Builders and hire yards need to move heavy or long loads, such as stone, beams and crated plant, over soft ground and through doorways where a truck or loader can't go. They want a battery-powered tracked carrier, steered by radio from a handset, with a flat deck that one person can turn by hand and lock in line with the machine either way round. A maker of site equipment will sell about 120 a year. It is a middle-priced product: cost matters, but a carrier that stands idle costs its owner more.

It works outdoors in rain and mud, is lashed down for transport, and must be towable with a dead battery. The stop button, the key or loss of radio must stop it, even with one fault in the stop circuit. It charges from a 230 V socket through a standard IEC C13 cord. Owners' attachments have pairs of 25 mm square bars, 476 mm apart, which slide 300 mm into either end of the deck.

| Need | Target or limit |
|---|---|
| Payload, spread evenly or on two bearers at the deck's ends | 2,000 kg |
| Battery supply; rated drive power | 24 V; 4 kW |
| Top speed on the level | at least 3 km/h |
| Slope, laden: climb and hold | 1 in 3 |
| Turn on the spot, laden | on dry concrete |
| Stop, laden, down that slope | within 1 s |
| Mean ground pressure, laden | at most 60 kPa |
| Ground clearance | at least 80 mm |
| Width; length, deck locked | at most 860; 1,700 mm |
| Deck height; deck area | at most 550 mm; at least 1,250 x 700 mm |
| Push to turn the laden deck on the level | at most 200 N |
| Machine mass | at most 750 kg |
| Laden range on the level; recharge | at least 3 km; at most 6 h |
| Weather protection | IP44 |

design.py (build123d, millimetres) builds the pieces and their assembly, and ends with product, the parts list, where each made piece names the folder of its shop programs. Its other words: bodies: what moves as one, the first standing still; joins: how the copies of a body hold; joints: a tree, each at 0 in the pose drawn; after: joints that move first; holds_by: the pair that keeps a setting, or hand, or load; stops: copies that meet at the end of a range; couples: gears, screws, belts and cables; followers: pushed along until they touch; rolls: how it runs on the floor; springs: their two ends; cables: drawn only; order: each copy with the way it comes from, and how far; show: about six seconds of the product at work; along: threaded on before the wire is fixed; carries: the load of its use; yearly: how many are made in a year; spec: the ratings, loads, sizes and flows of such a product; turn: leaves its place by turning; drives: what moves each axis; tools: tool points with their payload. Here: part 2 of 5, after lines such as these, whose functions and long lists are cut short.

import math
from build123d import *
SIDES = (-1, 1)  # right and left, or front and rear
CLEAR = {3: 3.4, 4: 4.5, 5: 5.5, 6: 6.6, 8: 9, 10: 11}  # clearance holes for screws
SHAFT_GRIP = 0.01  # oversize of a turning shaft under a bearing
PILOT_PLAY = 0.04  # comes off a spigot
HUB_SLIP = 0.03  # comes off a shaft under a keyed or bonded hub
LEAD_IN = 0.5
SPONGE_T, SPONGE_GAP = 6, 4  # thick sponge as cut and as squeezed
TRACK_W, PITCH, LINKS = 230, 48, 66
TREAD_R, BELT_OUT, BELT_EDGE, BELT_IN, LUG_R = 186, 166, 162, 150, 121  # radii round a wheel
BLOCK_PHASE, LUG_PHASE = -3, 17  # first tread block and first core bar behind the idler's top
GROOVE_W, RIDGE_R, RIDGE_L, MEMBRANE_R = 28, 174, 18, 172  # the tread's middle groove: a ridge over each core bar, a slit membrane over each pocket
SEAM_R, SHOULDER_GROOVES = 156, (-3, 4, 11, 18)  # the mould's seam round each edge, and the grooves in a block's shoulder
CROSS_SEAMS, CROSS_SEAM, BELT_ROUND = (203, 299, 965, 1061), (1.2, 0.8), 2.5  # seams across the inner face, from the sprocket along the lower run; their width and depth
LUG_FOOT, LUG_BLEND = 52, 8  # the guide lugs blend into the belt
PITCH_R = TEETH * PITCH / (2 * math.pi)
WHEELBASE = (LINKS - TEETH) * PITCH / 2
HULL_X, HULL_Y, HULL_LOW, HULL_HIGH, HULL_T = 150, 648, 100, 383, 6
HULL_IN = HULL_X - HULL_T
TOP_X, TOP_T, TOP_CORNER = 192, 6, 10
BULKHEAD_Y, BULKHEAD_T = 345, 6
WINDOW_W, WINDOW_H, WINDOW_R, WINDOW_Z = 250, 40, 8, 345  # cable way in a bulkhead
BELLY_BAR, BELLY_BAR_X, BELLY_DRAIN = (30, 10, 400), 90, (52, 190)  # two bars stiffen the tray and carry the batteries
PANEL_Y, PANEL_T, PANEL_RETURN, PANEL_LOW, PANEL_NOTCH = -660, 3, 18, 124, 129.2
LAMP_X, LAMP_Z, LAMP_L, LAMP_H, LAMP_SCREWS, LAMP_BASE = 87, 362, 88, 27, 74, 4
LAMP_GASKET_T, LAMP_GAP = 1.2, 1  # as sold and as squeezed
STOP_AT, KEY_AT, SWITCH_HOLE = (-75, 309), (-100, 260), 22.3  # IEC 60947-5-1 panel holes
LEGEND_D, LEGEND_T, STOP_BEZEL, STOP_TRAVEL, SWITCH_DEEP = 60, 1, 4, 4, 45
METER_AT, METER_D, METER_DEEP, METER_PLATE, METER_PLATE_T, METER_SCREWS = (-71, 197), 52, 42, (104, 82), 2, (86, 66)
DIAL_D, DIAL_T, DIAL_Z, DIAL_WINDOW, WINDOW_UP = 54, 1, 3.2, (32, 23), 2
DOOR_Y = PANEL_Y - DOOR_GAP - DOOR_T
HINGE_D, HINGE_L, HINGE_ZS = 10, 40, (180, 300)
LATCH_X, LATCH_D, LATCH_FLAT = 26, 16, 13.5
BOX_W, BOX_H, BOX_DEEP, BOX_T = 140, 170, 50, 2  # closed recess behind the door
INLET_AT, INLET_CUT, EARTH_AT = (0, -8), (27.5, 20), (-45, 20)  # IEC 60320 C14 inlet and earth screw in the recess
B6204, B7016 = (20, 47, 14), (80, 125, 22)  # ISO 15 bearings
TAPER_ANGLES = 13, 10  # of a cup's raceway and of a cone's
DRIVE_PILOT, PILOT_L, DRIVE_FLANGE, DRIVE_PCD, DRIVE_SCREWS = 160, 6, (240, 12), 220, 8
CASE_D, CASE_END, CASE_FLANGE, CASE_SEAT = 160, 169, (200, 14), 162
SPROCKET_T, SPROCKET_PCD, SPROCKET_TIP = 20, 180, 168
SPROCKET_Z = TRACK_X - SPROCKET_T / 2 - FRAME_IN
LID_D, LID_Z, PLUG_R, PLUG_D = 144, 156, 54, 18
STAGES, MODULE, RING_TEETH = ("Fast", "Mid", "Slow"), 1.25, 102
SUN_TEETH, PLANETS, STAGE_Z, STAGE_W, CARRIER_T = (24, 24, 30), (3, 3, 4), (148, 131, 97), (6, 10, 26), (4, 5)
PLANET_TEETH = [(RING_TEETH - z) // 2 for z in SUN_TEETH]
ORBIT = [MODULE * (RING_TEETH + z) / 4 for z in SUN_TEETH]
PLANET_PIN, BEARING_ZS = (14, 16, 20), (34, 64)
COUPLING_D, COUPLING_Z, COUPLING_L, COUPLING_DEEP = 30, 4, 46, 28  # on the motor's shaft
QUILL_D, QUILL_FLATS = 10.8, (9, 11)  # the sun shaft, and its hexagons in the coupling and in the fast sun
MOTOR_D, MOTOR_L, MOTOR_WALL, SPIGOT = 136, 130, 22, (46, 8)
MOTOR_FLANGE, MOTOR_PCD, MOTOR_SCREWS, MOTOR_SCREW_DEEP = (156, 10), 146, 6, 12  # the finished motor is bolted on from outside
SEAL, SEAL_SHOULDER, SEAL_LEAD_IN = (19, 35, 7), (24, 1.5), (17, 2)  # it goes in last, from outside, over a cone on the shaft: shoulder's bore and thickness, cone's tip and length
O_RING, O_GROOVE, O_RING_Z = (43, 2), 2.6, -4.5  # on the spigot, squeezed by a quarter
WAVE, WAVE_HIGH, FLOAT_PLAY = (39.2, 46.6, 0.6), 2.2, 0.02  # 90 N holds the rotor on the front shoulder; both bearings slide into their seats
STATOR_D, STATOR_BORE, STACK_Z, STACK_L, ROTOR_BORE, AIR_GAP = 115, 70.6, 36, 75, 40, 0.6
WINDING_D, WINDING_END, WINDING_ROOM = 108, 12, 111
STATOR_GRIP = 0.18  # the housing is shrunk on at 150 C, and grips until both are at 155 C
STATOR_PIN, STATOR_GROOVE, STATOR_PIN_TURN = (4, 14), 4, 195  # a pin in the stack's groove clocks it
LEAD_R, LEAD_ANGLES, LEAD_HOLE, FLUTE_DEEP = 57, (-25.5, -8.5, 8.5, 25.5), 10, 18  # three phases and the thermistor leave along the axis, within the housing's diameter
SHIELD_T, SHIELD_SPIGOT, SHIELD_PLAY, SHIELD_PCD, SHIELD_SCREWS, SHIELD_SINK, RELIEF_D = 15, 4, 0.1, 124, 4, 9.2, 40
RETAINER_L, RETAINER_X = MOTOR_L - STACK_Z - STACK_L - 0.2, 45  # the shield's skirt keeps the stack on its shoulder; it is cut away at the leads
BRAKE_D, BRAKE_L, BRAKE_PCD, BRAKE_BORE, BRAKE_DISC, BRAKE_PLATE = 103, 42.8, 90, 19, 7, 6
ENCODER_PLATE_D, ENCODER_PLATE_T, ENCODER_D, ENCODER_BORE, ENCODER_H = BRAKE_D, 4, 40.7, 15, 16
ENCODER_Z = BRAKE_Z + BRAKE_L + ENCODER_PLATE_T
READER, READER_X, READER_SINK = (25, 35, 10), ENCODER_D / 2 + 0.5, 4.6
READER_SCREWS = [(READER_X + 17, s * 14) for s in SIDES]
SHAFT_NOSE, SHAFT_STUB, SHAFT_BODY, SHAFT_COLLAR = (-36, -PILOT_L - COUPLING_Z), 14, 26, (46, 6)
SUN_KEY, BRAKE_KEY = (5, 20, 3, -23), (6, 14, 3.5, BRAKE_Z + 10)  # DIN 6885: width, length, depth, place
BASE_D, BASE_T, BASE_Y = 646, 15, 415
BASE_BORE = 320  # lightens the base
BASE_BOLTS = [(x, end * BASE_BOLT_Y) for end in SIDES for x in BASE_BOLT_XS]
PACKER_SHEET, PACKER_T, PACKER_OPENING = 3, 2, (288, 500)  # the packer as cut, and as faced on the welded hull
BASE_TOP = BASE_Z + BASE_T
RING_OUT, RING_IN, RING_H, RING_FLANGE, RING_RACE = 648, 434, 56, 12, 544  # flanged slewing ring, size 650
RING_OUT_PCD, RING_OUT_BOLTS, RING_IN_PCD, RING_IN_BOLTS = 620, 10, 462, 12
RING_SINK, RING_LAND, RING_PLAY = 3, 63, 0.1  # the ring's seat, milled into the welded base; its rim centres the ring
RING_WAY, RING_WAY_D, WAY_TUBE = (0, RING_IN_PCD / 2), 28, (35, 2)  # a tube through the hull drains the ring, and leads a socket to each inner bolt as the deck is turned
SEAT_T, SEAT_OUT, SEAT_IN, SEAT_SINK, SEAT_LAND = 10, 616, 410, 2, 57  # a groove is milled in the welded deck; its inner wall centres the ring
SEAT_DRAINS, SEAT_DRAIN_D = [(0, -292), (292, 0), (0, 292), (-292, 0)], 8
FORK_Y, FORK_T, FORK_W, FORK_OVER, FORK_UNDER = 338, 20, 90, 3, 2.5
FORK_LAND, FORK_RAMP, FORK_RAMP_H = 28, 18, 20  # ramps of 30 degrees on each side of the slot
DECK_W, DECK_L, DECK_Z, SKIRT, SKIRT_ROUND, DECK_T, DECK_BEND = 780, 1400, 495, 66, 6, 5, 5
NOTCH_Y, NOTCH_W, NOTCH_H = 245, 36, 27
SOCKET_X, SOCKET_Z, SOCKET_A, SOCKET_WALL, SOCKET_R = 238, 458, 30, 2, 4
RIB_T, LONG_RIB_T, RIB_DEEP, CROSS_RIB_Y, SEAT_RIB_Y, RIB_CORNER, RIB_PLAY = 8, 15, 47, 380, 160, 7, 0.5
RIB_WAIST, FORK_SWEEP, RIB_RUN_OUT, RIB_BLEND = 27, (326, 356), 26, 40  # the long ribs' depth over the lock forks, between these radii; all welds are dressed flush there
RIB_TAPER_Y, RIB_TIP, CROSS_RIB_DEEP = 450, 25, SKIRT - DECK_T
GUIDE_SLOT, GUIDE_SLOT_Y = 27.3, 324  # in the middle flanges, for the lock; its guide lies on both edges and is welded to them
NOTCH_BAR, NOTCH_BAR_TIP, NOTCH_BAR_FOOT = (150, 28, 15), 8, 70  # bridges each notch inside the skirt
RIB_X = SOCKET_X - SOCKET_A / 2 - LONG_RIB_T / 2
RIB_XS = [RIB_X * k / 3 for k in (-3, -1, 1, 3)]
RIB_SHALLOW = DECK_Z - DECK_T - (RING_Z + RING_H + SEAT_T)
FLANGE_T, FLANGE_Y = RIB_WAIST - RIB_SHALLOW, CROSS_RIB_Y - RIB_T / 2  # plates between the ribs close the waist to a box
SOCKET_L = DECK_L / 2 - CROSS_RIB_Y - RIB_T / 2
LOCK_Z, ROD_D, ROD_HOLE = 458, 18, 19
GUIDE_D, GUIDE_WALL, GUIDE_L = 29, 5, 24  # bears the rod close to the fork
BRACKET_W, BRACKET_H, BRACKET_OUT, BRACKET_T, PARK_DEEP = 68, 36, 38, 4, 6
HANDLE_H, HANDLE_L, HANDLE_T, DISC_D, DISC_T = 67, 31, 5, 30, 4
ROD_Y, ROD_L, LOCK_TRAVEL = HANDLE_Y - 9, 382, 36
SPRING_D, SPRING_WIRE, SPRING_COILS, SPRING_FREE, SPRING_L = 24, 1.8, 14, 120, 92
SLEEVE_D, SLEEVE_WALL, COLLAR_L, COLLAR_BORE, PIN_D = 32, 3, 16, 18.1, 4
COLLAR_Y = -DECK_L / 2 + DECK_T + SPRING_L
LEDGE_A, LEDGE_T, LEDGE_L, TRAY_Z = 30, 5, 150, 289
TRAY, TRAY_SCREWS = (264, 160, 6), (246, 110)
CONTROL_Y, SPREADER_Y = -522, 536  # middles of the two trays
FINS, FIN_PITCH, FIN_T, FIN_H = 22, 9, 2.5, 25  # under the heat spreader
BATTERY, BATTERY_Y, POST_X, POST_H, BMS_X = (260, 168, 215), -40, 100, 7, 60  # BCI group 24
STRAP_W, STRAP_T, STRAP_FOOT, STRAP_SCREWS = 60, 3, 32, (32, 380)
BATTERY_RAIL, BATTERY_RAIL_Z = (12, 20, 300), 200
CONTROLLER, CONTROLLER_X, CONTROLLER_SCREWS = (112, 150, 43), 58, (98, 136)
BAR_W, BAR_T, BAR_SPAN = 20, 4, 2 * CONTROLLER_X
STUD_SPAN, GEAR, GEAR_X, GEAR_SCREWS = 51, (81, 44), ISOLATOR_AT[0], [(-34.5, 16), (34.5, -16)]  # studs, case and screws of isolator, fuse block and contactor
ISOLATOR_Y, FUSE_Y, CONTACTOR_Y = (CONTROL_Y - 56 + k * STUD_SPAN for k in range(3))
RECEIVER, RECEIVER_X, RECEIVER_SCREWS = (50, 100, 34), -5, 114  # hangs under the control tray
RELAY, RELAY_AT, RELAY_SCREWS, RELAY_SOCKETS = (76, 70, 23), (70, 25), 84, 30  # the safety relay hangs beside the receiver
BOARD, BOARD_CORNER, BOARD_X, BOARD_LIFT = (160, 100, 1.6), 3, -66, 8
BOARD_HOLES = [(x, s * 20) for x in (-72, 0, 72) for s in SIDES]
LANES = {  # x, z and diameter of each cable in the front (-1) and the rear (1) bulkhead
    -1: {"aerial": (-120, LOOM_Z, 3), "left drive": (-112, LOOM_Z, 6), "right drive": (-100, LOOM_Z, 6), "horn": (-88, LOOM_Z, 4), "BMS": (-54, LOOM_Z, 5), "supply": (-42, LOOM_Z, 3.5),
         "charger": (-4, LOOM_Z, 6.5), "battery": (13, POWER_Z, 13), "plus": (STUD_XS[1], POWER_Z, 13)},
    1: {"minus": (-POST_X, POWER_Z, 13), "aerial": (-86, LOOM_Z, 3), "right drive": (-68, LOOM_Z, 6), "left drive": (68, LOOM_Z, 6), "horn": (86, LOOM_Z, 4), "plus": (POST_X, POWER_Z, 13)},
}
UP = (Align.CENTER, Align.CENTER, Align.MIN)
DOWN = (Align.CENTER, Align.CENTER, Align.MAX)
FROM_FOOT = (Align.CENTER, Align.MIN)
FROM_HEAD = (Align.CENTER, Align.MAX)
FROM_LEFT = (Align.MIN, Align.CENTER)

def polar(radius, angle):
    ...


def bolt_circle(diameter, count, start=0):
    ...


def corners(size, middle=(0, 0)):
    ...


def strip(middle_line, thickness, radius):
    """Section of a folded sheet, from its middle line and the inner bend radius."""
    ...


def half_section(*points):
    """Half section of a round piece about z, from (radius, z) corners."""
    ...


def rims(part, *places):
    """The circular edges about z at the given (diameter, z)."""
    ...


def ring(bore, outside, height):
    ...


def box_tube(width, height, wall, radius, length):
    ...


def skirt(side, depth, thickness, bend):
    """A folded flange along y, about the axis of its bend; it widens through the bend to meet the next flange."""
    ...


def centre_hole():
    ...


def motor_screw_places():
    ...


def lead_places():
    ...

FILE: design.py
def stator_pin_place():
    """On the housing's outside, looking outward."""
    return Rot(0, 0, STATOR_PIN_TURN) * Location((MOTOR_D / 2, 0, STACK_Z + STACK_L / 2), (0, 90, 0))


def make_motor_shield():
    """z = 0 is the face on the housing's rim; the brake's disc rubs on the other face."""
    spigot, seat = STATOR_D - STATOR_GRIP - SHIELD_PLAY, B6204[1] + FLOAT_PLAY
    with BuildPart() as shield:
        Cylinder(MOTOR_D / 2, SHIELD_T, align=UP)
        Cylinder(spigot / 2, RETAINER_L, align=DOWN)
        Hole(RELIEF_D / 2)
        with Locations((0, 0, -SHIELD_SPIGOT)):
            Cylinder(WINDING_ROOM / 2, RETAINER_L, align=DOWN, mode=Mode.SUBTRACT)
            Cylinder(seat / 2, B6204[2] + WAVE_HIGH, align=UP, mode=Mode.SUBTRACT)
        chamfer(rims(shield, (spigot, -RETAINER_L), (seat, -SHIELD_SPIGOT), (MOTOR_D, 0), (MOTOR_D, SHIELD_T)), LEAD_IN)
        with Locations((RETAINER_X, 0, -SHIELD_SPIGOT)):
            Box(MOTOR_D, MOTOR_D, RETAINER_L, align=(Align.MIN, Align.CENTER, Align.MAX), mode=Mode.SUBTRACT)
        with Locations((0, 0, SHIELD_T)):
            with Locations(*bolt_circle(SHIELD_PCD, SHIELD_SCREWS, 45)):
                CounterSinkHole(CLEAR[4] / 2, SHIELD_SINK / 2, counter_sink_angle=90)
            with Locations(*bolt_circle(BRAKE_PCD, 3, 60)):
                Hole(5 / 2, 12)
            with Locations(*lead_places()):
                Hole(LEAD_HOLE / 2)
    return shield.part


def shaft_steps():
    """The motor shaft from the sun's end: (diameter, z where that step ends). The front bearing passes over the seal's track without touching it."""
    journal, rear = B6204[0] + SHAFT_GRIP, MOTOR_L - SHIELD_SPIGOT
    return [
        (SHAFT_STUB - HUB_SLIP, SHAFT_NOSE[1]), (SEAL[0], MOTOR_WALL - B6204[2] - 1), (journal, MOTOR_WALL), (SHAFT_BODY, STACK_Z - SHAFT_COLLAR[1]), (SHAFT_COLLAR[0], STACK_Z),
        (ROTOR_BORE - HUB_SLIP, STACK_Z + STACK_L), (SHAFT_BODY, rear), (journal, rear + B6204[2] + 1), (BRAKE_BORE - HUB_SLIP, ENCODER_Z), (ENCODER_BORE - HUB_SLIP, ENCODER_Z + ENCODER_H),
    ]


def key_place(key, shaft):
    """The floor of a keyway, which opens toward +x."""
    return Location((shaft / 2 - key[2], 0, key[3]), (0, 90, 0))


def make_motor_shaft():
    steps = shaft_steps()
    starts = [SHAFT_NOSE[0]] + [z for _, z in steps]
    with BuildPart() as shaft:
        for (diameter, end), start in zip(steps, starts):
            with Locations((0, 0, start)):
                Cylinder(diameter / 2, end - start, align=UP)
        chamfer(rims(shaft, *[(d, z) for (d, _), z in zip(steps[:5], starts) if d != SEAL[0]], *steps[5:]), 0.3)
        revolve(half_section((SEAL_LEAD_IN[0] / 2, SHAFT_NOSE[1]), (SEAL[0] / 2, SHAFT_NOSE[1]), (SEAL[0] / 2, SHAFT_NOSE[1] + SEAL_LEAD_IN[1])), Axis.Z, mode=Mode.SUBTRACT)
        for key, diameter in ((SUN_KEY, SHAFT_STUB), (BRAKE_KEY, BRAKE_BORE)):
            with BuildSketch(key_place(key, diameter)):
                SlotOverall(key[1], key[0])
            extrude(amount=key[0], mode=Mode.SUBTRACT)
        with Locations((0, 0, steps[-1][1]), Location((0, 0, starts[0]), (180, 0, 0))):
            add(centre_hole(), mode=Mode.SUBTRACT)
    return shaft.part


def make_encoder_plate():
    with BuildPart() as plate:
        Cylinder(ENCODER_PLATE_D / 2, ENCODER_PLATE_T, align=UP)
        Hole(ENCODER_D / 2 + 1.15)
        with Locations(*bolt_circle(BRAKE_PCD, 3, 60)):
            Hole(CLEAR[5] / 2)
        with Locations(*READER_SCREWS):
            Hole(3 / 2)
    return plate.part


# ---------------------------------------------------------------- turntable and deck

def base_outline():
    with BuildSketch() as outline:
        Circle(BASE_D / 2)
        RectangleRounded(2 * HULL_X, 2 * BASE_Y, TOP_CORNER)
    return outline.sketch


def make_base_packer():
    """The hull's machined pad for the turntable's base; water inside it runs off down the access tube."""
    with BuildPart() as packer:
        with BuildSketch():
            add(base_outline())
            Rectangle(2 * TOP_X - 10, 2 * HULL_Y, mode=Mode.INTERSECT)
            RectangleRounded(*PACKER_OPENING, 2 * TOP_CORNER, mode=Mode.SUBTRACT)
        extrude(amount=PACKER_T)
        with Locations(*BASE_BOLTS):
            Hole(CLEAR[10] / 2)
    return packer.part


def outer_ring_bolts(over_hull):
    return [(x, y) for x, y in bolt_circle(RING_OUT_PCD, RING_OUT_BOLTS) if (abs(x) < TOP_X) == over_hull]


def make_turntable_base():
    with BuildPart() as base:
        extrude(base_outline(), BASE_T)
        with Locations((0, 0, BASE_T - RING_SINK)):
            add(ring(RING_OUT + RING_PLAY - 2 * RING_LAND, RING_OUT + RING_PLAY, RING_SINK), mode=Mode.SUBTRACT)
        Hole(BASE_BORE / 2)
        with Locations(*BASE_BOLTS):
            Hole(CLEAR[10] / 2)
        with Locations(*bolt_circle(RING_OUT_PCD, RING_OUT_BOLTS)):
            Hole(10 / 2)
        with Locations(RING_WAY):
            Hole(RING_WAY_D / 2)
    return base.part


def make_lock_fork():
    """The face z = 0 looks away from the ring; its ramps push the rod back as the deck swings home."""
    high = LOCK_Z - BASE_TOP + FORK_OVER
    with BuildPart() as fork:
        with BuildSketch():
            Rectangle(FORK_W, high, align=FROM_FOOT)
            with Locations((0, high)):
                SlotCenterToCenter(2 * (FORK_OVER + FORK_UNDER), ROD_HOLE, rotation=90, mode=Mode.SUBTRACT)
        extrude(amount=FORK_T)
        with BuildSketch(Plane.XZ.offset(-high)):
            Polygon((FORK_LAND / 2, 0), (FORK_W / 2, 0), (FORK_W / 2, FORK_RAMP), align=None)
            mirror(about=Plane.YZ)
        extrude(amount=FORK_RAMP_H, mode=Mode.SUBTRACT)
    return fork.part


def deck_skirt(side):
    with BuildPart() as flange:
        add(skirt(side, SKIRT, DECK_T, DECK_BEND))
        fillet(flange.edges().filter_by(Axis.X).group_by(Axis.Z)[0], SKIRT_ROUND)
    return flange.part


def make_deck_skin():
    """The load rests on z = 0; the four skirts are folded down and welded at the corners."""
    edge = DECK_T + DECK_BEND
    width, length = DECK_W - 2 * edge, DECK_L - 2 * edge
    skirts = [(deck_skirt(length), width / 2, 0), (deck_skirt(width), length / 2, 90)]
    with BuildPart() as skin:
        Box(width, length, DECK_T, align=DOWN)
        for flange, distance, start in skirts:
            with Locations((0, 0, -edge)), PolarLocations(distance, 2, start):
                add(flange)
        with BuildSketch(Plane.YZ) as notches:
            with Locations((-NOTCH_Y, -SKIRT), (NOTCH_Y, -SKIRT)):
                Rectangle(NOTCH_W, NOTCH_H, align=FROM_FOOT)
                Rectangle(2 * NOTCH_W, 20, align=FROM_HEAD)
            fillet(notches.vertices(), 6)
        extrude(amount=DECK_W, both=True, mode=Mode.SUBTRACT)
        with BuildSketch(Plane.XZ):
            with Locations((-SOCKET_X, SOCKET_Z - DECK_Z), (SOCKET_X, SOCKET_Z - DECK_Z)):
                RectangleRounded(SOCKET_A + 0.4, SOCKET_A + 0.4, SOCKET_R)
        extrude(amount=DECK_L, both=True, mode=Mode.SUBTRACT)
        with Locations(Plane.XZ.offset(DECK_L / 2) * Pos(0, LOCK_Z - DECK_Z)):
            Hole(ROD_HOLE / 2, DECK_T)
    return skin.part


def crossing(radius, x):
    """The y at which a circle about the deck's axis crosses x."""
    return round(math.sqrt(radius**2 - x**2))


def rib_land(x):
    """The y of the flat on the ring seat's rim on which the rib at x bears."""
    return crossing(SEAT_OUT / 2, abs(x) + LONG_RIB_T / 2) - 2


def long_rib(x):
    """The rib at x hangs from y = 0. It is notched over the ring seat, leaves it flush with its underside, and blends through the waist to its full depth."""
    land, end = rib_land(x), DECK_L / 2 - DECK_T
    first, last = crossing(FORK_SWEEP[0], x + LONG_RIB_T / 2), crossing(FORK_SWEEP[1], x - LONG_RIB_T / 2)
    with BuildPart() as rib:
        with BuildSketch() as outline:
            Polygon((0, 0), (0, -RIB_SHALLOW), (land, -RIB_SHALLOW), (land, -RIB_SHALLOW - SEAT_T - SEAT_SINK), (first, -RIB_WAIST), (last, -RIB_WAIST), (last + RIB_RUN_OUT, -RIB_DEEP),
                    (RIB_TAPER_Y, -RIB_DEEP), (end, -RIB_TIP), (end, -RIB_CORNER), (end - RIB_CORNER, 0), align=None)
            fillet(outline.vertices().filter_by_position(Axis.X, first - 1, last + 1), RIB_BLEND)
            mirror(about=Plane.YZ)
        extrude(amount=LONG_RIB_T)
    return rib.part


def make_long_rib():
    return long_rib(RIB_XS[2])


def make_outer_rib():
    return long_rib(RIB_X)


def make_cross_rib():
    """It is slotted for the whole depth of the long ribs, which pass uncut."""
    with BuildPart() as rib:
        with BuildSketch() as outline:
            Rectangle(DECK_W - 2 * DECK_T, CROSS_RIB_DEEP, align=FROM_HEAD)
            chamfer(outline.vertices().group_by(Axis.Y)[-1], RIB_CORNER)
            with Locations(*[(x, 0) for x in RIB_XS]):
                Rectangle(LONG_RIB_T + RIB_PLAY, RIB_DEEP, align=FROM_HEAD, mode=Mode.SUBTRACT)
        extrude(amount=RIB_T)
        with Locations((0, LOCK_Z - DECK_Z + DECK_T)):
            Hole(ROD_HOLE / 2)
    return rib.part


def make_seat_rib():
    """Runs from an outer rib, over the ring seat, to the skirt."""
    with BuildPart() as rib:
        with BuildSketch() as outline:
            Rectangle(DECK_W / 2 - DECK_T - RIB_X - LONG_RIB_T / 2, RIB_SHALLOW, align=(Align.MIN, Align.MAX))
            chamfer(outline.vertices().group_by(Axis.Y)[-1], RIB_CORNER)
        extrude(amount=RIB_T)
    return rib.part


def waist_flange(left, right):
    """Outline of the plate between the long ribs at left and right, from the ring seat's rim to the cross rib."""
    with BuildSketch() as outline:
        with Locations(((left + right) / 2, 0)):
            Rectangle(right - left - LONG_RIB_T, FLANGE_Y, align=FROM_FOOT)
        Circle(SEAT_OUT / 2, mode=Mode.SUBTRACT)
    return outline.sketch


def make_side_flange():
    with BuildPart() as flange:
        extrude(waist_flange(*RIB_XS[2:]), FLANGE_T)
    return flange.part


def make_middle_flange():
    with BuildPart() as flange:
        with BuildSketch():
            add(waist_flange(*RIB_XS[1:3]))
            with Locations((0, FLANGE_Y)):
                SlotOverall(2 * (FLANGE_Y - GUIDE_SLOT_Y), GUIDE_SLOT, rotation=90, mode=Mode.SUBTRACT)
        extrude(amount=FLANGE_T)
    return flange.part


def make_notch_bar():
    """It hangs from y = 0, where the skirt's bend ends, and tapers to both ends."""
    length, depth, thick = NOTCH_BAR
    with BuildPart() as bar:
        with BuildSketch():
            Polygon((0, 0), (0, -depth), (NOTCH_BAR_FOOT / 2, -depth), (length / 2, -NOTCH_BAR_TIP), (length / 2, 0), align=None)
            mirror(about=Plane.YZ)
        extrude(amount=thick)
    return bar.part


def make_ring_seat():
    with BuildPart() as seat:
        Cylinder(SEAT_OUT / 2, SEAT_T, align=UP)
        Cylinder(SEAT_OUT / 2, SEAT_SINK, align=DOWN)
        Hole(SEAT_IN / 2)
        with BuildSketch():
            with Locations(*[(x, rib_land(x)) for x in RIB_XS]):
                Rectangle(LONG_RIB_T + RIB_PLAY, RIB_DEEP, align=FROM_FOOT)
            mirror(about=Plane.XZ)
        extrude(amount=SEAT_T, both=True, mode=Mode.SUBTRACT)
        with Locations((0, 0, -SEAT_SINK)):
            add(ring(RING_IN - RING_PLAY, RING_IN - RING_PLAY + 2 * SEAT_LAND, SEAT_SINK), mode=Mode.SUBTRACT)
        with Locations(*SEAT_DRAINS):
            Hole(SEAT_DRAIN_D / 2)
        with Locations(*bolt_circle(RING_IN_PCD, RING_IN_BOLTS)):
            Hole(10 / 2)
    return seat.part


def make_deck_socket():
    return box_tube(SOCKET_A, SOCKET_A, SOCKET_WALL, SOCKET_R, SOCKET_L)


def make_lock_bracket():
    """Its back lies on z = 0; the handle parks in the notches of its cheeks."""
    middle, cheek, half = BRACKET_T / 2, (BRACKET_W - BRACKET_T) / 2, BRACKET_H / 2
    with BuildPart() as bracket:
        with BuildSketch(Plane.XZ):
            add(strip([(-cheek, BRACKET_OUT), (-cheek, middle), (cheek, middle), (cheek, BRACKET_OUT)], BRACKET_T, BRACKET_T))
        extrude(amount=half, both=True)
        chamfer(bracket.edges().filter_by(Axis.X).group_by(Axis.Z)[-1], 11)
        with BuildSketch(Plane.YZ):
            with Locations((0, BRACKET_OUT)):
                RectangleRounded(HANDLE_T + 1, 2 * PARK_DEEP, 1)
        extrude(amount=BRACKET_W, both=True, mode=Mode.SUBTRACT)
        Hole(ROD_HOLE / 2)
    return bracket.part


def make_lock_handle():
    with BuildPart() as handle:
        with BuildSketch():
            RectangleRounded(HANDLE_L, HANDLE_H, 4, align=FROM_LEFT)
            with Locations((7, 0)):
                RectangleRounded(18, 45, 3, align=FROM_LEFT, mode=Mode.SUBTRACT)
            Rectangle(20, ROD_D + 0.1, mode=Mode.SUBTRACT)  # the rod's end is welded in here
        extrude(amount=HANDLE_T)
    return handle.part


def make_handle_disc():
    return ring(ROD_D + 0.2, DISC_D, DISC_T)


def make_lock_rod():
    with BuildPart() as rod:
        Cylinder(ROD_D / 2, ROD_L, align=UP)
        chamfer(rims(rod, (ROD_D, 0), (ROD_D, ROD_L)), 1.5)
        with Locations(Location((0, 0, COLLAR_Y + COLLAR_L / 2 - ROD_Y), (0, 90, 0))):
            Hole(PIN_D / 2)
    return rod.part


def make_lock_collar():
    with BuildPart() as collar:
        Cylinder(SLEEVE_D / 2, COLLAR_L, align=UP)
        Hole(COLLAR_BORE / 2)
        chamfer(rims(collar, (SLEEVE_D, 0), (SLEEVE_D, COLLAR_L)), LEAD_IN)
        with Locations(Location((0, 0, COLLAR_L / 2), (0, 90, 0))):
            Hole(PIN_D / 2)
    return collar.part


def make_lock_sleeve():
    return ring(SLEEVE_D - 2 * SLEEVE_WALL, SLEEVE_D, SPRING_L - LOCK_TRAVEL)


def make_lock_guide():
    return ring(GUIDE_D - 2 * GUIDE_WALL, GUIDE_D, GUIDE_L)


def make_lock_spring():
    """The room that the coils take up"""
    return ring(SPRING_D - 2 * SPRING_WIRE, SPRING_D, SPRING_L)


# ---------------------------------------------------------------- trays and bars

def make_tray_ledge():
    with BuildPart() as ledge:
        with BuildSketch():
            Polygon((0, 0), (LEDGE_A, 0), (LEDGE_A, LEDGE_T), (LEDGE_T, LEDGE_T), (LEDGE_T, LEDGE_A), (0, LEDGE_A), align=None)
        extrude(amount=LEDGE_L / 2, both=True)
        with Locations(*[Location((HULL_IN - TRAY_SCREWS[0] / 2, 0, s * TRAY_SCREWS[1] / 2), (90, 0, 0)) for s in SIDES]):
            Hole(5 / 2)
    return ledge.part


GEAR_TAPS = [(GEAR_X + x, row - CONTROL_Y + y) for row in (ISOLATOR_Y, FUSE_Y, CONTACTOR_Y) for x, y in GEAR_SCREWS]
RECEIVER_TAPS = [(RECEIVER_X, s * RECEIVER_SCREWS / 2) for s in SIDES]
RELAY_TAPS = [(RELAY_AT[0], RELAY_AT[1] + s * RELAY_SCREWS / 2) for s in SIDES]
SPREADER_TAPS = [place for s in SIDES for place in corners(CONTROLLER_SCREWS, (s * CONTROLLER_X, 0))]


def make_control_tray():
    with BuildPart() as tray:
        with BuildSketch():
            RectangleRounded(*TRAY[:2], 8)
        extrude(amount=TRAY[2])
        with Locations(*corners(TRAY_SCREWS)):
            Hole(CLEAR[5] / 2)
        with Locations(*[(BOARD_X - y, x) for x, y in BOARD_HOLES]):
            Hole(3 / 2)
        with Locations(*GEAR_TAPS, *RECEIVER_TAPS, *RELAY_TAPS):
            Hole(5 / 2)
    return tray.part


def spreader_section():
    with BuildSketch() as section:
        Rectangle(TRAY[0], TRAY[2], align=FROM_FOOT)
        with GridLocations(FIN_PITCH, 0, FINS, 1):
            Rectangle(FIN_T, FIN_H, align=FROM_HEAD)
        fillet(section.vertices(), 0.8)
    return section.sketch


def make_heat_spreader():
    """A finned extrusion; the controllers stand on its flat side."""
    with BuildPart() as spreader:
        with BuildSketch(Plane.XZ):
            add(spreader_section())
        extrude(amount=TRAY[1] / 2, both=True)
        with Locations(*corners(TRAY_SCREWS)):
            Hole(CLEAR[5] / 2)
        with Locations(*SPREADER_TAPS):
            Hole(5 / 2)
    return spreader.part


def make_battery_rail():
    with BuildPart() as rail:
        Box(*BATTERY_RAIL, align=UP)
    return rail.part


def make_battery_strap():
    middle = STRAP_T / 2
    wall, top = BATTERY[1] + STRAP_T + middle, BELLY_BAR[1] + BATTERY[2] + SPONGE_GAP + middle
    half = [(wall, top), (wall, middle), (wall + STRAP_FOOT, middle)]
    with BuildPart() as strap:
        with BuildSketch(Plane.YZ):
            add(strip([(-y, z) for y, z in reversed(half)] + half, STRAP_T, STRAP_T))
        extrude(amount=STRAP_W / 2, both=True)
        with Locations(*corners(STRAP_SCREWS)):
            Hole(CLEAR[5] / 2)
    return strap.part


def make_battery_pad():
    with BuildPart() as pad:
        with BuildSketch():
            RectangleRounded(STRAP_W, 2 * BATTERY[1] - 16, 4)
        extrude(amount=SPONGE_T)
    return pad.part


def copper_bar(span):
    with BuildPart() as bar:
        with BuildSketch():
            SlotCenterToCenter(span, BAR_W)
        extrude(amount=BAR_T)
        with GridLocations(span, 0, 2, 1):
            Hole(CLEAR[8] / 2)
    return bar.part


def make_bus_bar():
    return copper_bar(BAR_SPAN)


def make_link_bar():
    return copper_bar(STUD_SPAN)


def make_interface_board():
    with BuildPart() as board:
        with BuildSketch():
            RectangleRounded(*BOARD[:2], BOARD_CORNER)
        extrude(amount=BOARD[2])
        with Locations(*BOARD_HOLES):
            Hole(3.2 / 2)
    return board.part


# ---------------------------------------------------------------- bought: rubber track

def on_track(run):
    """The frame of the belt, run mm along its cord line from the idler's top; z points outward from the wheels' line."""
    lower, run = divmod(run % (LINKS * PITCH), LINKS * PITCH / 2)
    wrap = math.degrees(max(run - WHEELBASE, 0) / PITCH_R)
    return Rot(180 * lower, 0, 0) * Pos(0, min(run, WHEELBASE) - WHEELBASE / 2, 0) * Rot(-wrap, 0, 0)


def tread_block():
    """A hooked bar with a ribbed shoulder."""
    edge, over = -TRACK_W / 2, TREAD_R + 3
    with BuildPart() as block:
        with BuildSketch(Plane.XY.offset(BELT_IN + 5)):
            Polygon((-125, -19), (-100, -17), (-40, -39), (-15, -40), (-15, 38), (-53, 38), (-60, 21), (-100, 32), (-125, 35), align=None)
        extrude(amount=TREAD_R - BELT_IN - 3, taper=15)
        with BuildSketch(Plane.XZ):
            Polygon((edge - 15, BELT_IN), (edge + 0.5, BELT_IN), (edge + 0.5, BELT_EDGE + 1), (edge + 19, over), (edge - 15, over), align=None)
        extrude(amount=PITCH, both=True, mode=Mode.SUBTRACT)
        with BuildSketch(*[Plane.XZ.offset(-y) for y in SHOULDER_GROOVES]):
            Polygon((edge - 1, BELT_EDGE + 2), (edge + 3.5, BELT_EDGE + 2), (edge + 22, over), (edge - 1, over), align=None)
        extrude(amount=1, both=True, mode=Mode.SUBTRACT)
    return block.part

def core_bar():
    """The two guide lugs of a steel core bar, and its ridge in the tread's middle groove."""
    with BuildPart() as bar:
        with BuildSketch(Plane.XZ) as section:
            Polygon((13, BELT_IN + 2), (15, LUG_R), (37, LUG_R), (42, BELT_IN - 4), (LUG_FOOT, BELT_IN + 2), align=None)
            fillet(section.vertices().group_by(Axis.Y)[1], LUG_BLEND)
        extrude(amount=PITCH / 2, both=True)
        with BuildSketch(Plane.YZ):
            Polygon((-18, BELT_IN + 2), (-14, LUG_R), (14, LUG_R), (18, BELT_IN + 2), align=None)
        extrude(amount=TRACK_W / 2, mode=Mode.INTERSECT)
        mirror(about=Plane.YZ)
        with Locations((0, 0, RIDGE_R)):
            Box(GROOVE_W, RIDGE_L, RIDGE_R - BELT_EDGE, align=DOWN)
    return bar.part


def tooth_pocket():
    """The room for a sprocket's tooth, and the crossed slits through which it presses dirt out."""
    with BuildPart() as pocket:
        with Locations((0, 0, SPROCKET_TIP + 1)):
            Box(SPROCKET_T + 4, PITCH / 2, SPROCKET_TIP - BELT_IN + 5, align=DOWN)
            with PolarLocations(0, 2, 45, 180):
                Box(PITCH / 2, 1, RIDGE_R - SPROCKET_TIP, align=UP)
    return pocket.part


def make_track():
    block, bar, pocket = tread_block(), core_bar(), tooth_pocket()
    with BuildPart() as track:
        with BuildSketch(Plane.YZ):
            SlotCenterToCenter(WHEELBASE, 2 * BELT_OUT)
        extrude(amount=TRACK_W / 2, both=True)
        chamfer([e for f in track.faces().filter_by(Axis.X) for e in f.edges()], BELT_OUT - BELT_EDGE)
        with BuildSketch(Plane.YZ):
            SlotCenterToCenter(WHEELBASE, 2 * MEMBRANE_R)
        extrude(amount=GROOVE_W / 2 - 1, both=True)
        with BuildSketch(Plane.YZ):
            SlotCenterToCenter(WHEELBASE, 2 * BELT_IN)
        extrude(amount=TRACK_W, both=True, mode=Mode.SUBTRACT)
        fillet([e for k in (0, -1) for e in track.faces().sort_by(Axis.X)[k].inner_wires()[0].edges()], BELT_ROUND)
        with Locations(*[on_track(LINKS * PITCH / 2 + run) * Pos(0, 0, BELT_IN) for run in CROSS_SEAMS]):
            Box(TRACK_W + 2, CROSS_SEAM[0], 2 * CROSS_SEAM[1], mode=Mode.SUBTRACT)
        with BuildSketch(*[Plane.YZ.offset(s * TRACK_W / 2) for s in SIDES]):
            SlotCenterToCenter(WHEELBASE, 2 * SEAM_R + 1)
            SlotCenterToCenter(WHEELBASE, 2 * SEAM_R - 1, mode=Mode.SUBTRACT)
        extrude(amount=0.5, both=True, mode=Mode.SUBTRACT)
        for shift, row in ((0, block), (PITCH, block.mirror(Plane.YZ))):
            with Locations(*[on_track(BLOCK_PHASE + shift + 2 * k * PITCH) for k in range(LINKS // 2)]):
                add(row)
        with BuildSketch(Plane.YZ):
            SlotCenterToCenter(WHEELBASE, 2 * TREAD_R)
        extrude(amount=TRACK_W, both=True, mode=Mode.INTERSECT)
        with Locations(*[on_track(LUG_PHASE + k * PITCH) for k in range(LINKS)]):
            add(bar)
        with Locations(*[on_track(LUG_PHASE + (k + 0.5) * PITCH) for k in range(LINKS)]):
            add(pocket, mode=Mode.SUBTRACT)
    return track.part


# ---------------------------------------------------------------- bought: final drive, gears drawn at their pitch circles

def planet_places(stage):
    return bolt_circle(2 * ORBIT[stage], PLANETS[stage])


def planet_pin(stage):
    """With a thrust washer on each side of the planet."""
    pin, washer = PLANET_PIN[stage] / 2, PLANET_PIN[stage] / 2 + 3
    with BuildPart() as piece:
        Cylinder(pin, STAGE_W[stage] + 2, align=UP)
        with Locations((0, 0, 0), (0, 0, STAGE_W[stage] + 1.1)):
            Cylinder(washer, 0.9, align=UP)
    return piece.part


def make_drive_spindle():
    """The fixed part, with the slow stage's planet pins."""
    pilot, journal, carrier = (DRIVE_PILOT - PILOT_PLAY) / 2, B7016[0] / 2, STAGE_Z[2] - 1
    nut, cavity, socket = BEARING_ZS[1] + B7016[2], COUPLING_Z + COUPLING_L + 2, SPIGOT[1] + 1 - PILOT_L
    with BuildPart() as spindle:
        revolve(half_section(
            (SPIGOT[0] / 2, -PILOT_L), (pilot, -PILOT_L), (pilot, 0), (DRIVE_FLANGE[0] / 2, 0), (DRIVE_FLANGE[0] / 2, DRIVE_FLANGE[1]), (70, DRIVE_FLANGE[1]), (70, 20), (46, 20),
            (46, BEARING_ZS[0]), (journal, BEARING_ZS[0]), (journal, nut), (46, nut), (46, nut + 2), (58, nut + 2), (58, carrier), (8, carrier), (8, cavity), (18, cavity), (18, socket), (SPIGOT[0] / 2, socket)), Axis.Z)
        chamfer(rims(spindle, (DRIVE_PILOT, -PILOT_L), (SPIGOT[0], -PILOT_L)), LEAD_IN)
        with Locations(*[(x, y, carrier) for x, y in planet_places(2)]):
            add(planet_pin(2))
        with Locations(*bolt_circle(DRIVE_PCD, DRIVE_SCREWS)):
            Hole(CLEAR[10] / 2)
        with Locations(*[Location((x, y, -PILOT_L), (180, 0, 0)) for x, y in motor_screw_places()]):
            Hole(5 / 2, MOTOR_SCREW_DEEP)
    return spindle.part


def make_drive_case():
    """The turning case, which is the ring gear of all three stages and carries the sprocket."""
    body, seat, gear, flange = CASE_D / 2, (CASE_SEAT - PILOT_PLAY) / 2, MODULE * RING_TEETH / 2 + 0.1, CASE_FLANGE[0] / 2
    back, race, first, second = SPROCKET_Z - CASE_FLANGE[1], B7016[1] / 2, BEARING_ZS[0] + B7016[2], BEARING_ZS[1]
    with BuildPart() as case:
        revolve(half_section(
            (race, 22), (body, 22), (body, back), (flange, back), (flange, SPROCKET_Z), (seat, SPROCKET_Z), (seat, SPROCKET_Z + SPROCKET_T), (body, SPROCKET_Z + SPROCKET_T + 1),
            (body, CASE_END), (LID_D / 2, CASE_END), (LID_D / 2, LID_Z), (gear, LID_Z), (gear, second + B7016[2]), (race, second + B7016[2]), (race, second), (57, second), (57, first), (race, first)), Axis.Z)
        chamfer(rims(case, (CASE_D, CASE_END), (LID_D, CASE_END)), 1.5)
        with Locations(*[(x, y, back) for x, y in bolt_circle(SPROCKET_PCD, DRIVE_SCREWS)]):
            Hole(10 / 2, CASE_FLANGE[1])
    return case.part


def make_drive_lid():
    thick = CASE_END - LID_Z - 1
    with BuildPart() as lid:
        Cylinder(LID_D / 2, thick, align=UP)
        chamfer(rims(lid, (LID_D, thick)), 2.5)
        with Locations((0, 0, thick)):
            with GridLocations(PLUG_R, 0, 3, 1):
                CounterBoreHole(13 / 2, PLUG_D / 2 + 3, 4)
            with Locations((-PLUG_R / 2, 0), (0, 38)):
                Box(14, 26, 1, align=UP)  # cast pads beside the plugs
            with Locations((34, 34)):
                Box(1.5, 34, 1, align=UP)  # cast line at the oil's level
    return lid.part


def make_oil_plug():
    with BuildPart() as plug:
        Cylinder(PLUG_D / 2, 4, align=UP)
        chamfer(rims(plug, (PLUG_D, 4)), LEAD_IN)
        Cylinder(13 / 2, 8, align=DOWN)
        with BuildSketch(Plane.XY.offset(4)):
            RegularPolygon(3, 6, major_radius=False)
        extrude(amount=-6, mode=Mode.SUBTRACT)
    return plug.part


def make_face_seal():
    return ring(92.2, B7016[1], 10)


def quill_hexagon(end, play=0):
    with BuildSketch() as hexagon:
        RegularPolygon((QUILL_FLATS[end] + play) / 2, 6, major_radius=False)
    return hexagon.sketch


def make_input_coupling():
    with BuildPart() as coupling:
        Cylinder(COUPLING_D / 2, COUPLING_L, align=UP)
        Cylinder(SHAFT_STUB / 2, COUPLING_DEEP, align=UP, mode=Mode.SUBTRACT)
        chamfer(rims(coupling, (SHAFT_STUB, 0)), 1)
        with BuildSketch():
            Rectangle(SHAFT_STUB / 2 + 2.3, SUN_KEY[0], align=FROM_LEFT)  # DIN 6885 keyway
        extrude(amount=COUPLING_DEEP, mode=Mode.SUBTRACT)
        extrude(quill_hexagon(0, 0.05), COUPLING_L, mode=Mode.SUBTRACT)
    return coupling.part


def make_sun_shaft():
    """To tow the machine, the lid's centre plug comes out and this shaft is drawn by its M5 hole: the track then runs free of motor and brake."""
    with BuildPart() as shaft:
        with BuildSketch(Plane.XY.offset(COUPLING_Z + COUPLING_DEEP)):
            add(quill_hexagon(0))
        extrude(amount=COUPLING_L - COUPLING_DEEP + 0.5)
        with Locations((0, 0, COUPLING_Z + COUPLING_L + 0.5)):
            Cylinder(QUILL_D / 2, STAGE_Z[0] - COUPLING_Z - COUPLING_L - 0.5, align=UP)
        with BuildSketch(Plane.XY.offset(STAGE_Z[0])):
            add(quill_hexagon(1))
        extrude(amount=LID_Z - STAGE_Z[0] - 0.5)
        with Locations((0, 0, LID_Z)):
            Hole(5 / 2, 12)
    return shaft.part


def make_fast_sun():
    with BuildPart() as sun:
        Cylinder(MODULE * SUN_TEETH[0] / 2 - 0.05, STAGE_W[0] + 2.6, align=UP)
        extrude(quill_hexagon(1, 0.05), STAGE_W[0] + 2.6, mode=Mode.SUBTRACT)
    return sun.part


def make_planet_carrier(stage):
    """A stage's carrier, in one with the next stage's sun."""
    with BuildPart() as carrier:
        with Locations((0, 0, STAGE_Z[stage + 1])):
            Cylinder(MODULE * SUN_TEETH[stage + 1] / 2 - 0.05, STAGE_Z[stage] - STAGE_Z[stage + 1] - 1, align=UP)
        with Locations((0, 0, STAGE_Z[stage] - 1)):
            Cylinder(52, CARRIER_T[stage], align=DOWN)
            with Locations(*planet_places(stage)):
                add(planet_pin(stage))
        Hole(QUILL_D / 2 + 0.1)
    return carrier.part


def make_planet(stage):
    return ring(PLANET_PIN[stage] + 0.1, MODULE * PLANET_TEETH[stage] - 0.1, STAGE_W[stage])


# ---------------------------------------------------------------- bought: motor kit, brake, encoder, bearings

def winding_slots():
    with BuildSketch() as slots:
        with PolarLocations(STATOR_BORE / 2 + 2, 12):
            Polygon((0, -4), (13, -7), (13, 7), (0, 4), align=None)
    return slots.sketch


def make_stator():
    with BuildPart() as stator:
        add(ring(STATOR_BORE, STATOR_D, STACK_L))
        extrude(winding_slots(), STACK_L, mode=Mode.SUBTRACT)
        with PolarLocations(STATOR_D / 2, 1, STATOR_PIN_TURN):
            Box(2 * STATOR_GROOVE, STATOR_PIN[0] + 0.1, STACK_L, align=UP, mode=Mode.SUBTRACT)  # groove for the pin
    return stator.part


def make_windings():
    with BuildPart() as windings:
        extrude(winding_slots(), STACK_L)
        with Locations((0, 0, -WINDING_END), (0, 0, STACK_L)):
            add(ring(STATOR_BORE + 2, WINDING_D, WINDING_END))
    return windings.part


def make_rotor():
    return ring(ROTOR_BORE, STATOR_BORE - 2 * AIR_GAP, STACK_L)


def make_brake_body():
    low = BRAKE_DISC + BRAKE_PLATE + 0.2
    with BuildPart() as body:
        with Locations((0, 0, low)):
            add(ring(31, BRAKE_D, BRAKE_L - low))
        chamfer(rims(body, (BRAKE_D, BRAKE_L)), 1.2)
        with Locations(*bolt_circle(BRAKE_PCD, 3, 60)):
            Cylinder(4.5, low, align=UP)
            Hole(5.3 / 2)
    return body.part


def make_brake_armature():
    with BuildPart() as plate:
        add(ring(31, BRAKE_D - 1, BRAKE_PLATE))
        with Locations(*bolt_circle(BRAKE_PCD, 3, 60)):
            Hole(4.7)
    return plate.part


def make_brake_disc():
    with BuildPart() as disc:
        Cylinder(BRAKE_PCD / 2 - 6, BRAKE_DISC, align=UP)
        Cylinder(15, 20, align=UP)
        with BuildSketch():
            Circle(BRAKE_BORE / 2)
            Rectangle(BRAKE_BORE / 2 + 2.8, BRAKE_KEY[0], align=FROM_LEFT)  # DIN 6885 keyway
        extrude(amount=20, mode=Mode.SUBTRACT)
    return disc.part


def make_encoder_ring():
    with BuildPart() as wheel:
        Cylinder(ENCODER_D / 2, READER[2], align=UP)
        Cylinder(13.5, ENCODER_H, align=UP)
        Hole(ENCODER_BORE / 2)
        with Locations(Location((-13.5, 0, ENCODER_H - 4), (0, -90, 0))):
            Hole(4 / 2, 7)
    return wheel.part


def make_encoder_reader():
    with BuildPart() as reader:
        with BuildSketch():
            with Locations((READER_X, 0)):
                RectangleRounded(*READER[:2], 1.5, align=FROM_LEFT)
        extrude(amount=READER[2])
        with Locations(*[(x, y, READER[2]) for x, y in READER_SCREWS]):
            CounterBoreHole(CLEAR[3] / 2, 2.9, READER_SINK)
    return reader.part


def make_shaft_seal(size):
    """Its closed side lies on z = 0."""
    lip, rim, width = size[0] / 2, size[1] / 2, size[2]
    with BuildPart() as seal:
        revolve(half_section((lip + 1.5, 0), (rim, 0), (rim, width), (rim - 2, width), (rim - 2, 2), (lip + 2.5, 2), (lip + 2.5, width - 0.5), (lip + 1.5, width - 0.5), (lip, width - 2)), Axis.Z)
    return seal.part


def make_lead_bush():
    with BuildPart() as bush:
        Cylinder(LEAD_HOLE / 2, SHIELD_T, align=DOWN)
        Cylinder(LEAD_HOLE / 2 + 1.5, 2, align=UP)
        Hole(4)
    return bush.part


def make_stator_pin():
    diameter, length = STATOR_PIN
    with BuildPart() as pin:
        Cylinder(diameter / 2, length, align=UP)
        chamfer(rims(pin, (diameter, 0), (diameter, length)), 0.4)
    return pin.part


def make_o_ring():
    with BuildPart() as seal:
        Torus((O_RING[0] + O_RING[1]) / 2, O_RING[1] / 2)
    return seal.part


def make_wave_washer():
    """Three waves, at their working height."""
    rise, turns = (WAVE_HIGH - WAVE[2]) / 2, range(0, 360, 10)
    edges = [Edge.make_spline([(*polar(d / 2, a), rise + polar(rise, 3 * a)[0]) for a in turns], periodic=True) for d in WAVE[:2]]
    with BuildPart() as washer:
        extrude(Face.make_surface_from_curves(*edges), amount=WAVE[2], dir=(0, 0, 1))
    return washer.part


def bearing_split(size):
    return size[0] + 0.32 * (size[1] - size[0])


def make_bearing_inner(size):
    with BuildPart() as inner:
        add(ring(size[0], bearing_split(size), size[2]))
        with Locations((0, 0, size[2] / 3)):
            add(ring(bearing_split(size) - 2, size[1], size[2] / 3), mode=Mode.SUBTRACT)  # raceway
    return inner.part


def make_bearing_outer(size):
    """Outer ring with the balls and seals, which lie back from the faces."""
    with BuildPart() as outer:
        add(ring(bearing_split(size) + 0.1, size[1], size[2]))
        with Locations((0, 0, size[2] / 3 + 0.02)):
            add(ring(bearing_split(size) - 1.9, size[1] - 1, size[2] / 3 - 0.04))  # the row of balls as one ring
        with Locations((0, 0, 0), (0, 0, size[2])):
            Cylinder((size[1] - 0.32 * (size[1] - size[0])) / 2, 0.6, mode=Mode.SUBTRACT)
    return outer.part


def cup_raceway(size, z):
    """Its radius at z from the cup's back."""
    return 0.385 * size[1] + z * math.tan(math.radians(TAPER_ANGLES[0]))


def make_taper_cup(size):
    """Its back lies on z = 0."""
    _, outside, _, _, width = size
    with BuildPart() as cup:
        revolve(half_section((cup_raceway(size, 0), 0), (outside / 2, 0), (outside / 2, width), (cup_raceway(size, width), width)), Axis.Z)
        chamfer(rims(cup, (outside, 0)), 1)
    return cup.part


def make_taper_cone(size):
    """Inner ring with its rollers, which are drawn as one ring"""
    bore, outside, total, width, cup = size
    low, high, rib = total - width, cup - 0.5, bore / 2 + 0.16 * (outside - bore)
    back_rib = rib + width * math.tan(math.radians(TAPER_ANGLES[1]))
    rollers = [(cup_raceway(size, z) - 0.02, z) for z in (low + 1.5, high)]
    with BuildPart() as cone:
        revolve(half_section((bore / 2, low), (rib, low), (rib, low + 1.5), *rollers, (back_rib, high + 1), (back_rib, total), (bore / 2, total)), Axis.Z)
        chamfer(rims(cone, (bore, low), (bore, total)), LEAD_IN)
    return cone.part


def make_circlip(clip):
    groove, _, thick = clip
    with BuildPart() as circlip:
        with BuildSketch():
            with Locations((0, 0.6)):
                Circle(groove / 2 + 2.5)
            with Locations((0, -groove / 2 - 1)):
                RectangleRounded(12, 6, 1)
            Circle(groove / 2, mode=Mode.SUBTRACT)
            Rectangle(4, groove, align=FROM_HEAD, mode=Mode.SUBTRACT)
            with Locations((-4, -groove / 2 - 1.7), (4, -groove / 2 - 1.7)):
                Circle(1, mode=Mode.SUBTRACT)
        extrude(amount=thick)
    return circlip.part


def make_key(key):
    with BuildPart() as piece:
        with BuildSketch():
            SlotOverall(key[1], key[0])
        extrude(amount=key[0])
    return piece.part


def make_slewing_outer():
    race, high = RING_RACE / 2, RING_H - 12.5
    with BuildPart() as outer:
        revolve(half_section((race + 0.75, 0), (RING_OUT / 2, 0), (RING_OUT / 2, RING_FLANGE), (race + 19.5, RING_FLANGE), (race + 19.5, high), (race + 0.75, high)), Axis.Z)
        chamfer(rims(outer, (RING_OUT, 0), (RING_OUT, RING_FLANGE)), 1.5)
        with Locations((0, 0, RING_H / 2)):
            Torus(race, 10.05, mode=Mode.SUBTRACT)
        with Locations(*bolt_circle(RING_OUT_PCD, RING_OUT_BOLTS)):
            Hole(CLEAR[10] / 2)
    return outer.part


def make_slewing_inner():
    """Inner ring with the row of balls, which is drawn as one torus"""
    race, low = RING_RACE / 2, RING_H - RING_FLANGE
    with BuildPart() as inner:
        revolve(half_section((race - 0.75, 10.5), (race - 0.75, RING_H), (RING_IN / 2, RING_H), (RING_IN / 2, low), (race - 19.5, low), (race - 19.5, 10.5)), Axis.Z)
        with Locations((0, 0, RING_H / 2)):
            Torus(race, 10)
        with Locations(*bolt_circle(RING_IN_PCD, RING_IN_BOLTS)):
            Hole(CLEAR[10] / 2)
    return inner.part


# ---------------------------------------------------------------- bought: panel parts, their faces on z = 0

def lamp_outline():
    with BuildSketch() as outline:
        Ellipse(0.62 * LAMP_L, LAMP_H / 2)
        Rectangle(LAMP_L, LAMP_H + 1, mode=Mode.INTERSECT)
        fillet(outline.vertices().filter_by(lambda v: abs(v.X) > 1), 5)
        with GridLocations(LAMP_SCREWS, 0, 2, 1):
            Circle(CLEAR[3] / 2, mode=Mode.SUBTRACT)
    return outline.sketch


def make_lamp_gasket():
    with BuildPart() as gasket:
        with BuildSketch():
            add(lamp_outline())
            Circle(3, mode=Mode.SUBTRACT)  # for the lead
        extrude(amount=LAMP_GASKET_T)
    return gasket.part


def make_lamp_base():
    with BuildPart() as base:
        with BuildSketch():
            add(lamp_outline())
        extrude(amount=LAMP_BASE - LAMP_GAP)
    return base.part


def make_lamp_reflector():
    with BuildPart() as reflector:
        with BuildSketch():
            RectangleRounded(58, 18, 7)
        extrude(amount=5)
        with Locations((0, 0, 11)), GridLocations(18, 0, 3, 1):
            Sphere(9.5, mode=Mode.SUBTRACT)
        with GridLocations(18, 0, 3, 1):
            Cylinder(1.5, 3, align=UP)  # the diodes
    return reflector.part


def make_lamp_lens():
    with BuildPart() as lens:
        with BuildSketch() as outline:
            Ellipse(0.58 * LAMP_L, LAMP_H / 2 - 1)
            Rectangle(LAMP_L - 3, LAMP_H, mode=Mode.INTERSECT)
            fillet(outline.vertices().filter_by(lambda v: abs(v.X) > 1), 4)
        extrude(amount=7)
        with BuildSketch():
            RectangleRounded(58.2, 18.2, 7)
        extrude(amount=5.2, mode=Mode.SUBTRACT)
        with Locations((0, 0, 7)), GridLocations(18, 0, 3, 1):
            Sphere(16, arc_size1=60, align=UP)  # a dome over each diode
        with Locations((0, 0, 7)), GridLocations(LAMP_SCREWS, 0, 2, 1):
            CounterBoreHole(CLEAR[3] / 2, 3.3, 2)
    return lens.part


def make_stop_legend():
    return ring(SWITCH_HOLE, LEGEND_D, LEGEND_T)


def switch_tail():
    """The end of a switch's neck, with two flats for the contact block."""
    with BuildSketch() as tail:
        Circle(11)
        Rectangle(18, 24, mode=Mode.INTERSECT)
    return tail.sketch


def switch_neck():
    with BuildPart() as neck:
        Cylinder(11, 12, align=DOWN)
        extrude(switch_tail(), -16)
    return neck.part


def make_stop_body():
    with BuildPart() as body:
        Cylinder(15, STOP_BEZEL, align=UP)
        fillet(rims(body, (30, STOP_BEZEL)), 1.2)
        add(switch_neck())
        with Locations((0, 0, STOP_BEZEL)):
            Hole(9.1, 2 * STOP_BEZEL + STOP_TRAVEL)
    return body.part


def make_stop_head():
    with BuildPart() as head:
        revolve(half_section((0, -STOP_BEZEL), (9, -STOP_BEZEL), (9, STOP_BEZEL + STOP_TRAVEL), (14.5, STOP_BEZEL + STOP_TRAVEL), (14.5, 31), (19, 33), (19, 43), (0, 43)), Axis.Z)
        fillet(rims(head, (38, 43)), 6)
    return head.part


def make_switch_nut():
    with BuildPart() as nut:
        add(ring(22, 29, 5))
        with PolarLocations(14.8, 12):
            Hole(1.2)
    return nut.part


def make_contact_block(poles):
    with BuildPart() as block:
        Box(30, 30, 8, align=DOWN)
        with Locations((0, 0, -8)), GridLocations(10, 0, poles, 1):
            Box(9.7, 38, SWITCH_DEEP - 20, align=DOWN)
        extrude(switch_tail(), -4, mode=Mode.SUBTRACT)
    return block.part


def make_key_switch():
    with BuildPart() as body:
        Cylinder(14.5, 9, align=UP)
        fillet(rims(body, (29, 9)), 2.5)
        add(switch_neck())
        with Locations((0, 11.5)):
            Box(3, 2.4, 2, align=DOWN)  # lug in the hole's notch
        with Locations((0, 0, 9)):
            Hole(9.6, 7)
    return body.part


def make_key_barrel():
    with BuildPart() as barrel:
        with Locations((0, 0, 2)):
            Cylinder(9.5, 16, align=UP)
        chamfer(rims(barrel, (19, 18)), 1.5)
        add(make_switch_key(), mode=Mode.SUBTRACT)
    return barrel.part


def make_switch_key():
    with BuildPart() as key:
        with BuildSketch(Plane.XZ):
            Polygon((-4, 4), (2, 4), (4, 6), (1.5, 8), (4, 10), (2, 12), (4, 14), (4, 24), (-4, 24), align=None)
            with Locations((0, 32)):
                RectangleRounded(22, 20, 8)
            with Locations((0, 37)):
                Circle(2.5, mode=Mode.SUBTRACT)
        extrude(amount=1, both=True)
    return key.part


def make_meter():
    with BuildPart() as meter:
        Cylinder(30, 5, align=UP)
        fillet(rims(meter, (60, 5)), 1.5)
        Cylinder(METER_D / 2, METER_DEEP, align=DOWN)
        with Locations((0, 0, 5)):
            Hole(DIAL_D / 2 - 0.5, 1)
        with Locations((0, 0, DIAL_Z)):  # the bezel's lip holds the dial, and the dial holds the display
            Cylinder(DIAL_D / 2, DIAL_T, align=UP, mode=Mode.SUBTRACT)
            add(make_meter_display(), mode=Mode.SUBTRACT)
    return meter.part


def make_meter_dial():
    with BuildPart() as dial:
        with BuildSketch():
            Circle(DIAL_D / 2)
            Rectangle(60, 50, mode=Mode.INTERSECT)
            with Locations((0, WINDOW_UP)):
                RectangleRounded(*DIAL_WINDOW, 4, mode=Mode.SUBTRACT)
        extrude(amount=DIAL_T)
        with Locations(*[(4 * k, 20) for k in range(-2, 3)], (-9, -18), (9, -18)):
            Hole(0.9)  # for the charge and status lamps
    return dial.part


def make_meter_display():
    with BuildPart() as display:
        with BuildSketch():
            with Locations((0, WINDOW_UP)):
                RectangleRounded(DIAL_WINDOW[0] + 2, DIAL_WINDOW[1] + 2, 4)
        extrude(amount=-1)
    return display.part


def make_meter_nut():
    return ring(METER_D, METER_D + 9, 6)


def make_latch_barrel():
    with BuildPart() as barrel:
        with BuildSketch():
            Circle(LATCH_D / 2)
            Rectangle(LATCH_D, LATCH_FLAT, mode=Mode.INTERSECT)
        extrude(amount=DOOR_Y - PANEL_Y - PANEL_T)
        Cylinder(10, 4, align=UP)
        chamfer(rims(barrel, (20, 4)), 1.2)
        Hole(5.05)
    return barrel.part


def make_latch_knob():
    grip = PANEL_Y + PANEL_T - DOOR_Y
    with BuildPart() as knob:
        with Locations((0, 0, 4)):
            Cylinder(7, 4, align=UP)
            Cylinder(5, 4 + grip, align=DOWN)
        with Locations((0, 0, -grip)):
            Box(7, 7, 3, align=DOWN)  # square for the cam
        with BuildSketch(Plane.XZ):
            with Locations((0, 15)):
                RectangleRounded(20, 16, 5)
        extrude(amount=1.75, both=True)
    return knob.part


def make_latch_cam():
    with BuildPart() as cam:
        with BuildSketch():
            with Locations((-14, 0)):
                SlotCenterToCenter(28, 14)
        extrude(amount=0.8)
        extrude(cam.faces().sort_by(Axis.Z)[-1], 2.2, taper=66)  # a ramp on both edges and round the tip draws the door in
        Cylinder(6.5, 3, align=UP)
        Box(7, 7, 3, align=UP, mode=Mode.SUBTRACT)
    return cam.part


def hinge_barrel():
    with BuildPart() as barrel:
        Cylinder(HINGE_D / 2, HINGE_L / 2, align=UP)
        fillet(rims(barrel, (HINGE_D, HINGE_L / 2)), 2)
    return barrel.part


def make_hinge_pin_half():
    with BuildPart() as half:
        mirror(hinge_barrel(), about=Plane.XY)
        Cylinder(2.75, 14, align=UP)
        chamfer(rims(half, (5.5, 14)), 0.8)
    return half.part


def make_hinge_socket_half():
    with BuildPart() as half:
        add(hinge_barrel())
        Hole(2.85, 15)
    return half.part


def make_mains_inlet():
    with BuildPart() as inlet:
        with BuildSketch():
            RectangleRounded(31, 24, 2)
        extrude(amount=3)
        with BuildSketch():
            RectangleRounded(INLET_CUT[0] - 0.4, INLET_CUT[1] - 0.4, 2.3)
        extrude(amount=-16)
        with BuildSketch(Plane.XY.offset(3)):
            Polygon((-12.3, -8.3), (12.3, -8.3), (12.3, 3.3), (7.3, 8.3), (-7.3, 8.3), (-12.3, 3.3), align=None)
        extrude(amount=-16.5, mode=Mode.SUBTRACT)
        with Locations((-7, -2, -11), (7, -2, -11), (0, 2, -11)):
            Box(2, 4, 26)  # pins in front, tabs behind
        with BuildSketch(Plane.XZ):
            Polygon((INLET_CUT[0] / 2 - 0.5, -BOX_T - 7), (INLET_CUT[0] / 2 + 0.6, -BOX_T - 0.1), (INLET_CUT[0] / 2 - 0.5, -BOX_T - 0.1), align=None)
            mirror(about=Plane.YZ)
        extrude(amount=4, both=True)  # snaps behind the sheet
    return inlet.part


def make_inlet_boot():
    """Stretched by 6% over the back of the inlet, it covers the live tabs."""
    width, height = INLET_CUT[0] - 1.9, INLET_CUT[1] - 1.5
    with BuildPart() as boot:
        with BuildSketch():
            RectangleRounded(width + 3, height + 3, 3.8)
        extrude(amount=-25)
        with BuildSketch():
            RectangleRounded(width, height, 2.3)
        extrude(amount=-23.5, mode=Mode.SUBTRACT)
        with BuildSketch():
            SlotOverall(12, 7, rotation=90)
        extrude(amount=-25, mode=Mode.SUBTRACT)
    return boot.part


def make_cable_plate(end):
    """Snaps into the window of the front (-1) or rear (1) bulkhead, and grips each cable; the cables go in through slits, with their lugs and plugs on."""
    with BuildPart() as plate:
        for lip, low, high in ((4, 0, 3), (0, -BULKHEAD_T, BULKHEAD_T), (0.8, -BULKHEAD_T - 2, 2)):
            with BuildSketch(Plane.XY.offset(low)):
                RectangleRounded(WINDOW_W + 2 * lip, WINDOW_H + 2 * lip, WINDOW_R + lip)
            extrude(amount=high)
        for x, z, diameter in LANES[end].values():
            with Locations((-end * x, z - WINDOW_Z)):
                Hole(diameter / 2)
                Box(0.3, WINDOW_H, 4 * BULKHEAD_T, align=(Align.CENTER, Align.MIN, Align.CENTER), mode=Mode.SUBTRACT)
    return plate.part


def make_tube_plug():
    inside = SOCKET_A - 2 * SOCKET_WALL
    with BuildPart() as plug:
        with BuildSketch():
            RectangleRounded(SOCKET_A + 1, SOCKET_A + 1, SOCKET_R)
        extrude(amount=4)
        fillet(plug.faces().sort_by(Axis.Z)[-1].edges(), 1.6)
        with BuildSketch():
            RectangleRounded(inside - 2.4, inside - 2.4, 1)
            Rectangle(inside - 5.6, inside - 5.6, mode=Mode.SUBTRACT)
        extrude(amount=-13)
        with BuildSketch(*[Plane.XY.offset(-3 * k) for k in range(1, 5)]):
            RectangleRounded(inside, inside, SOCKET_R - SOCKET_WALL)
            Rectangle(inside - 5.6, inside - 5.6, mode=Mode.SUBTRACT)
        extrude(amount=0.9)
    return plug.part
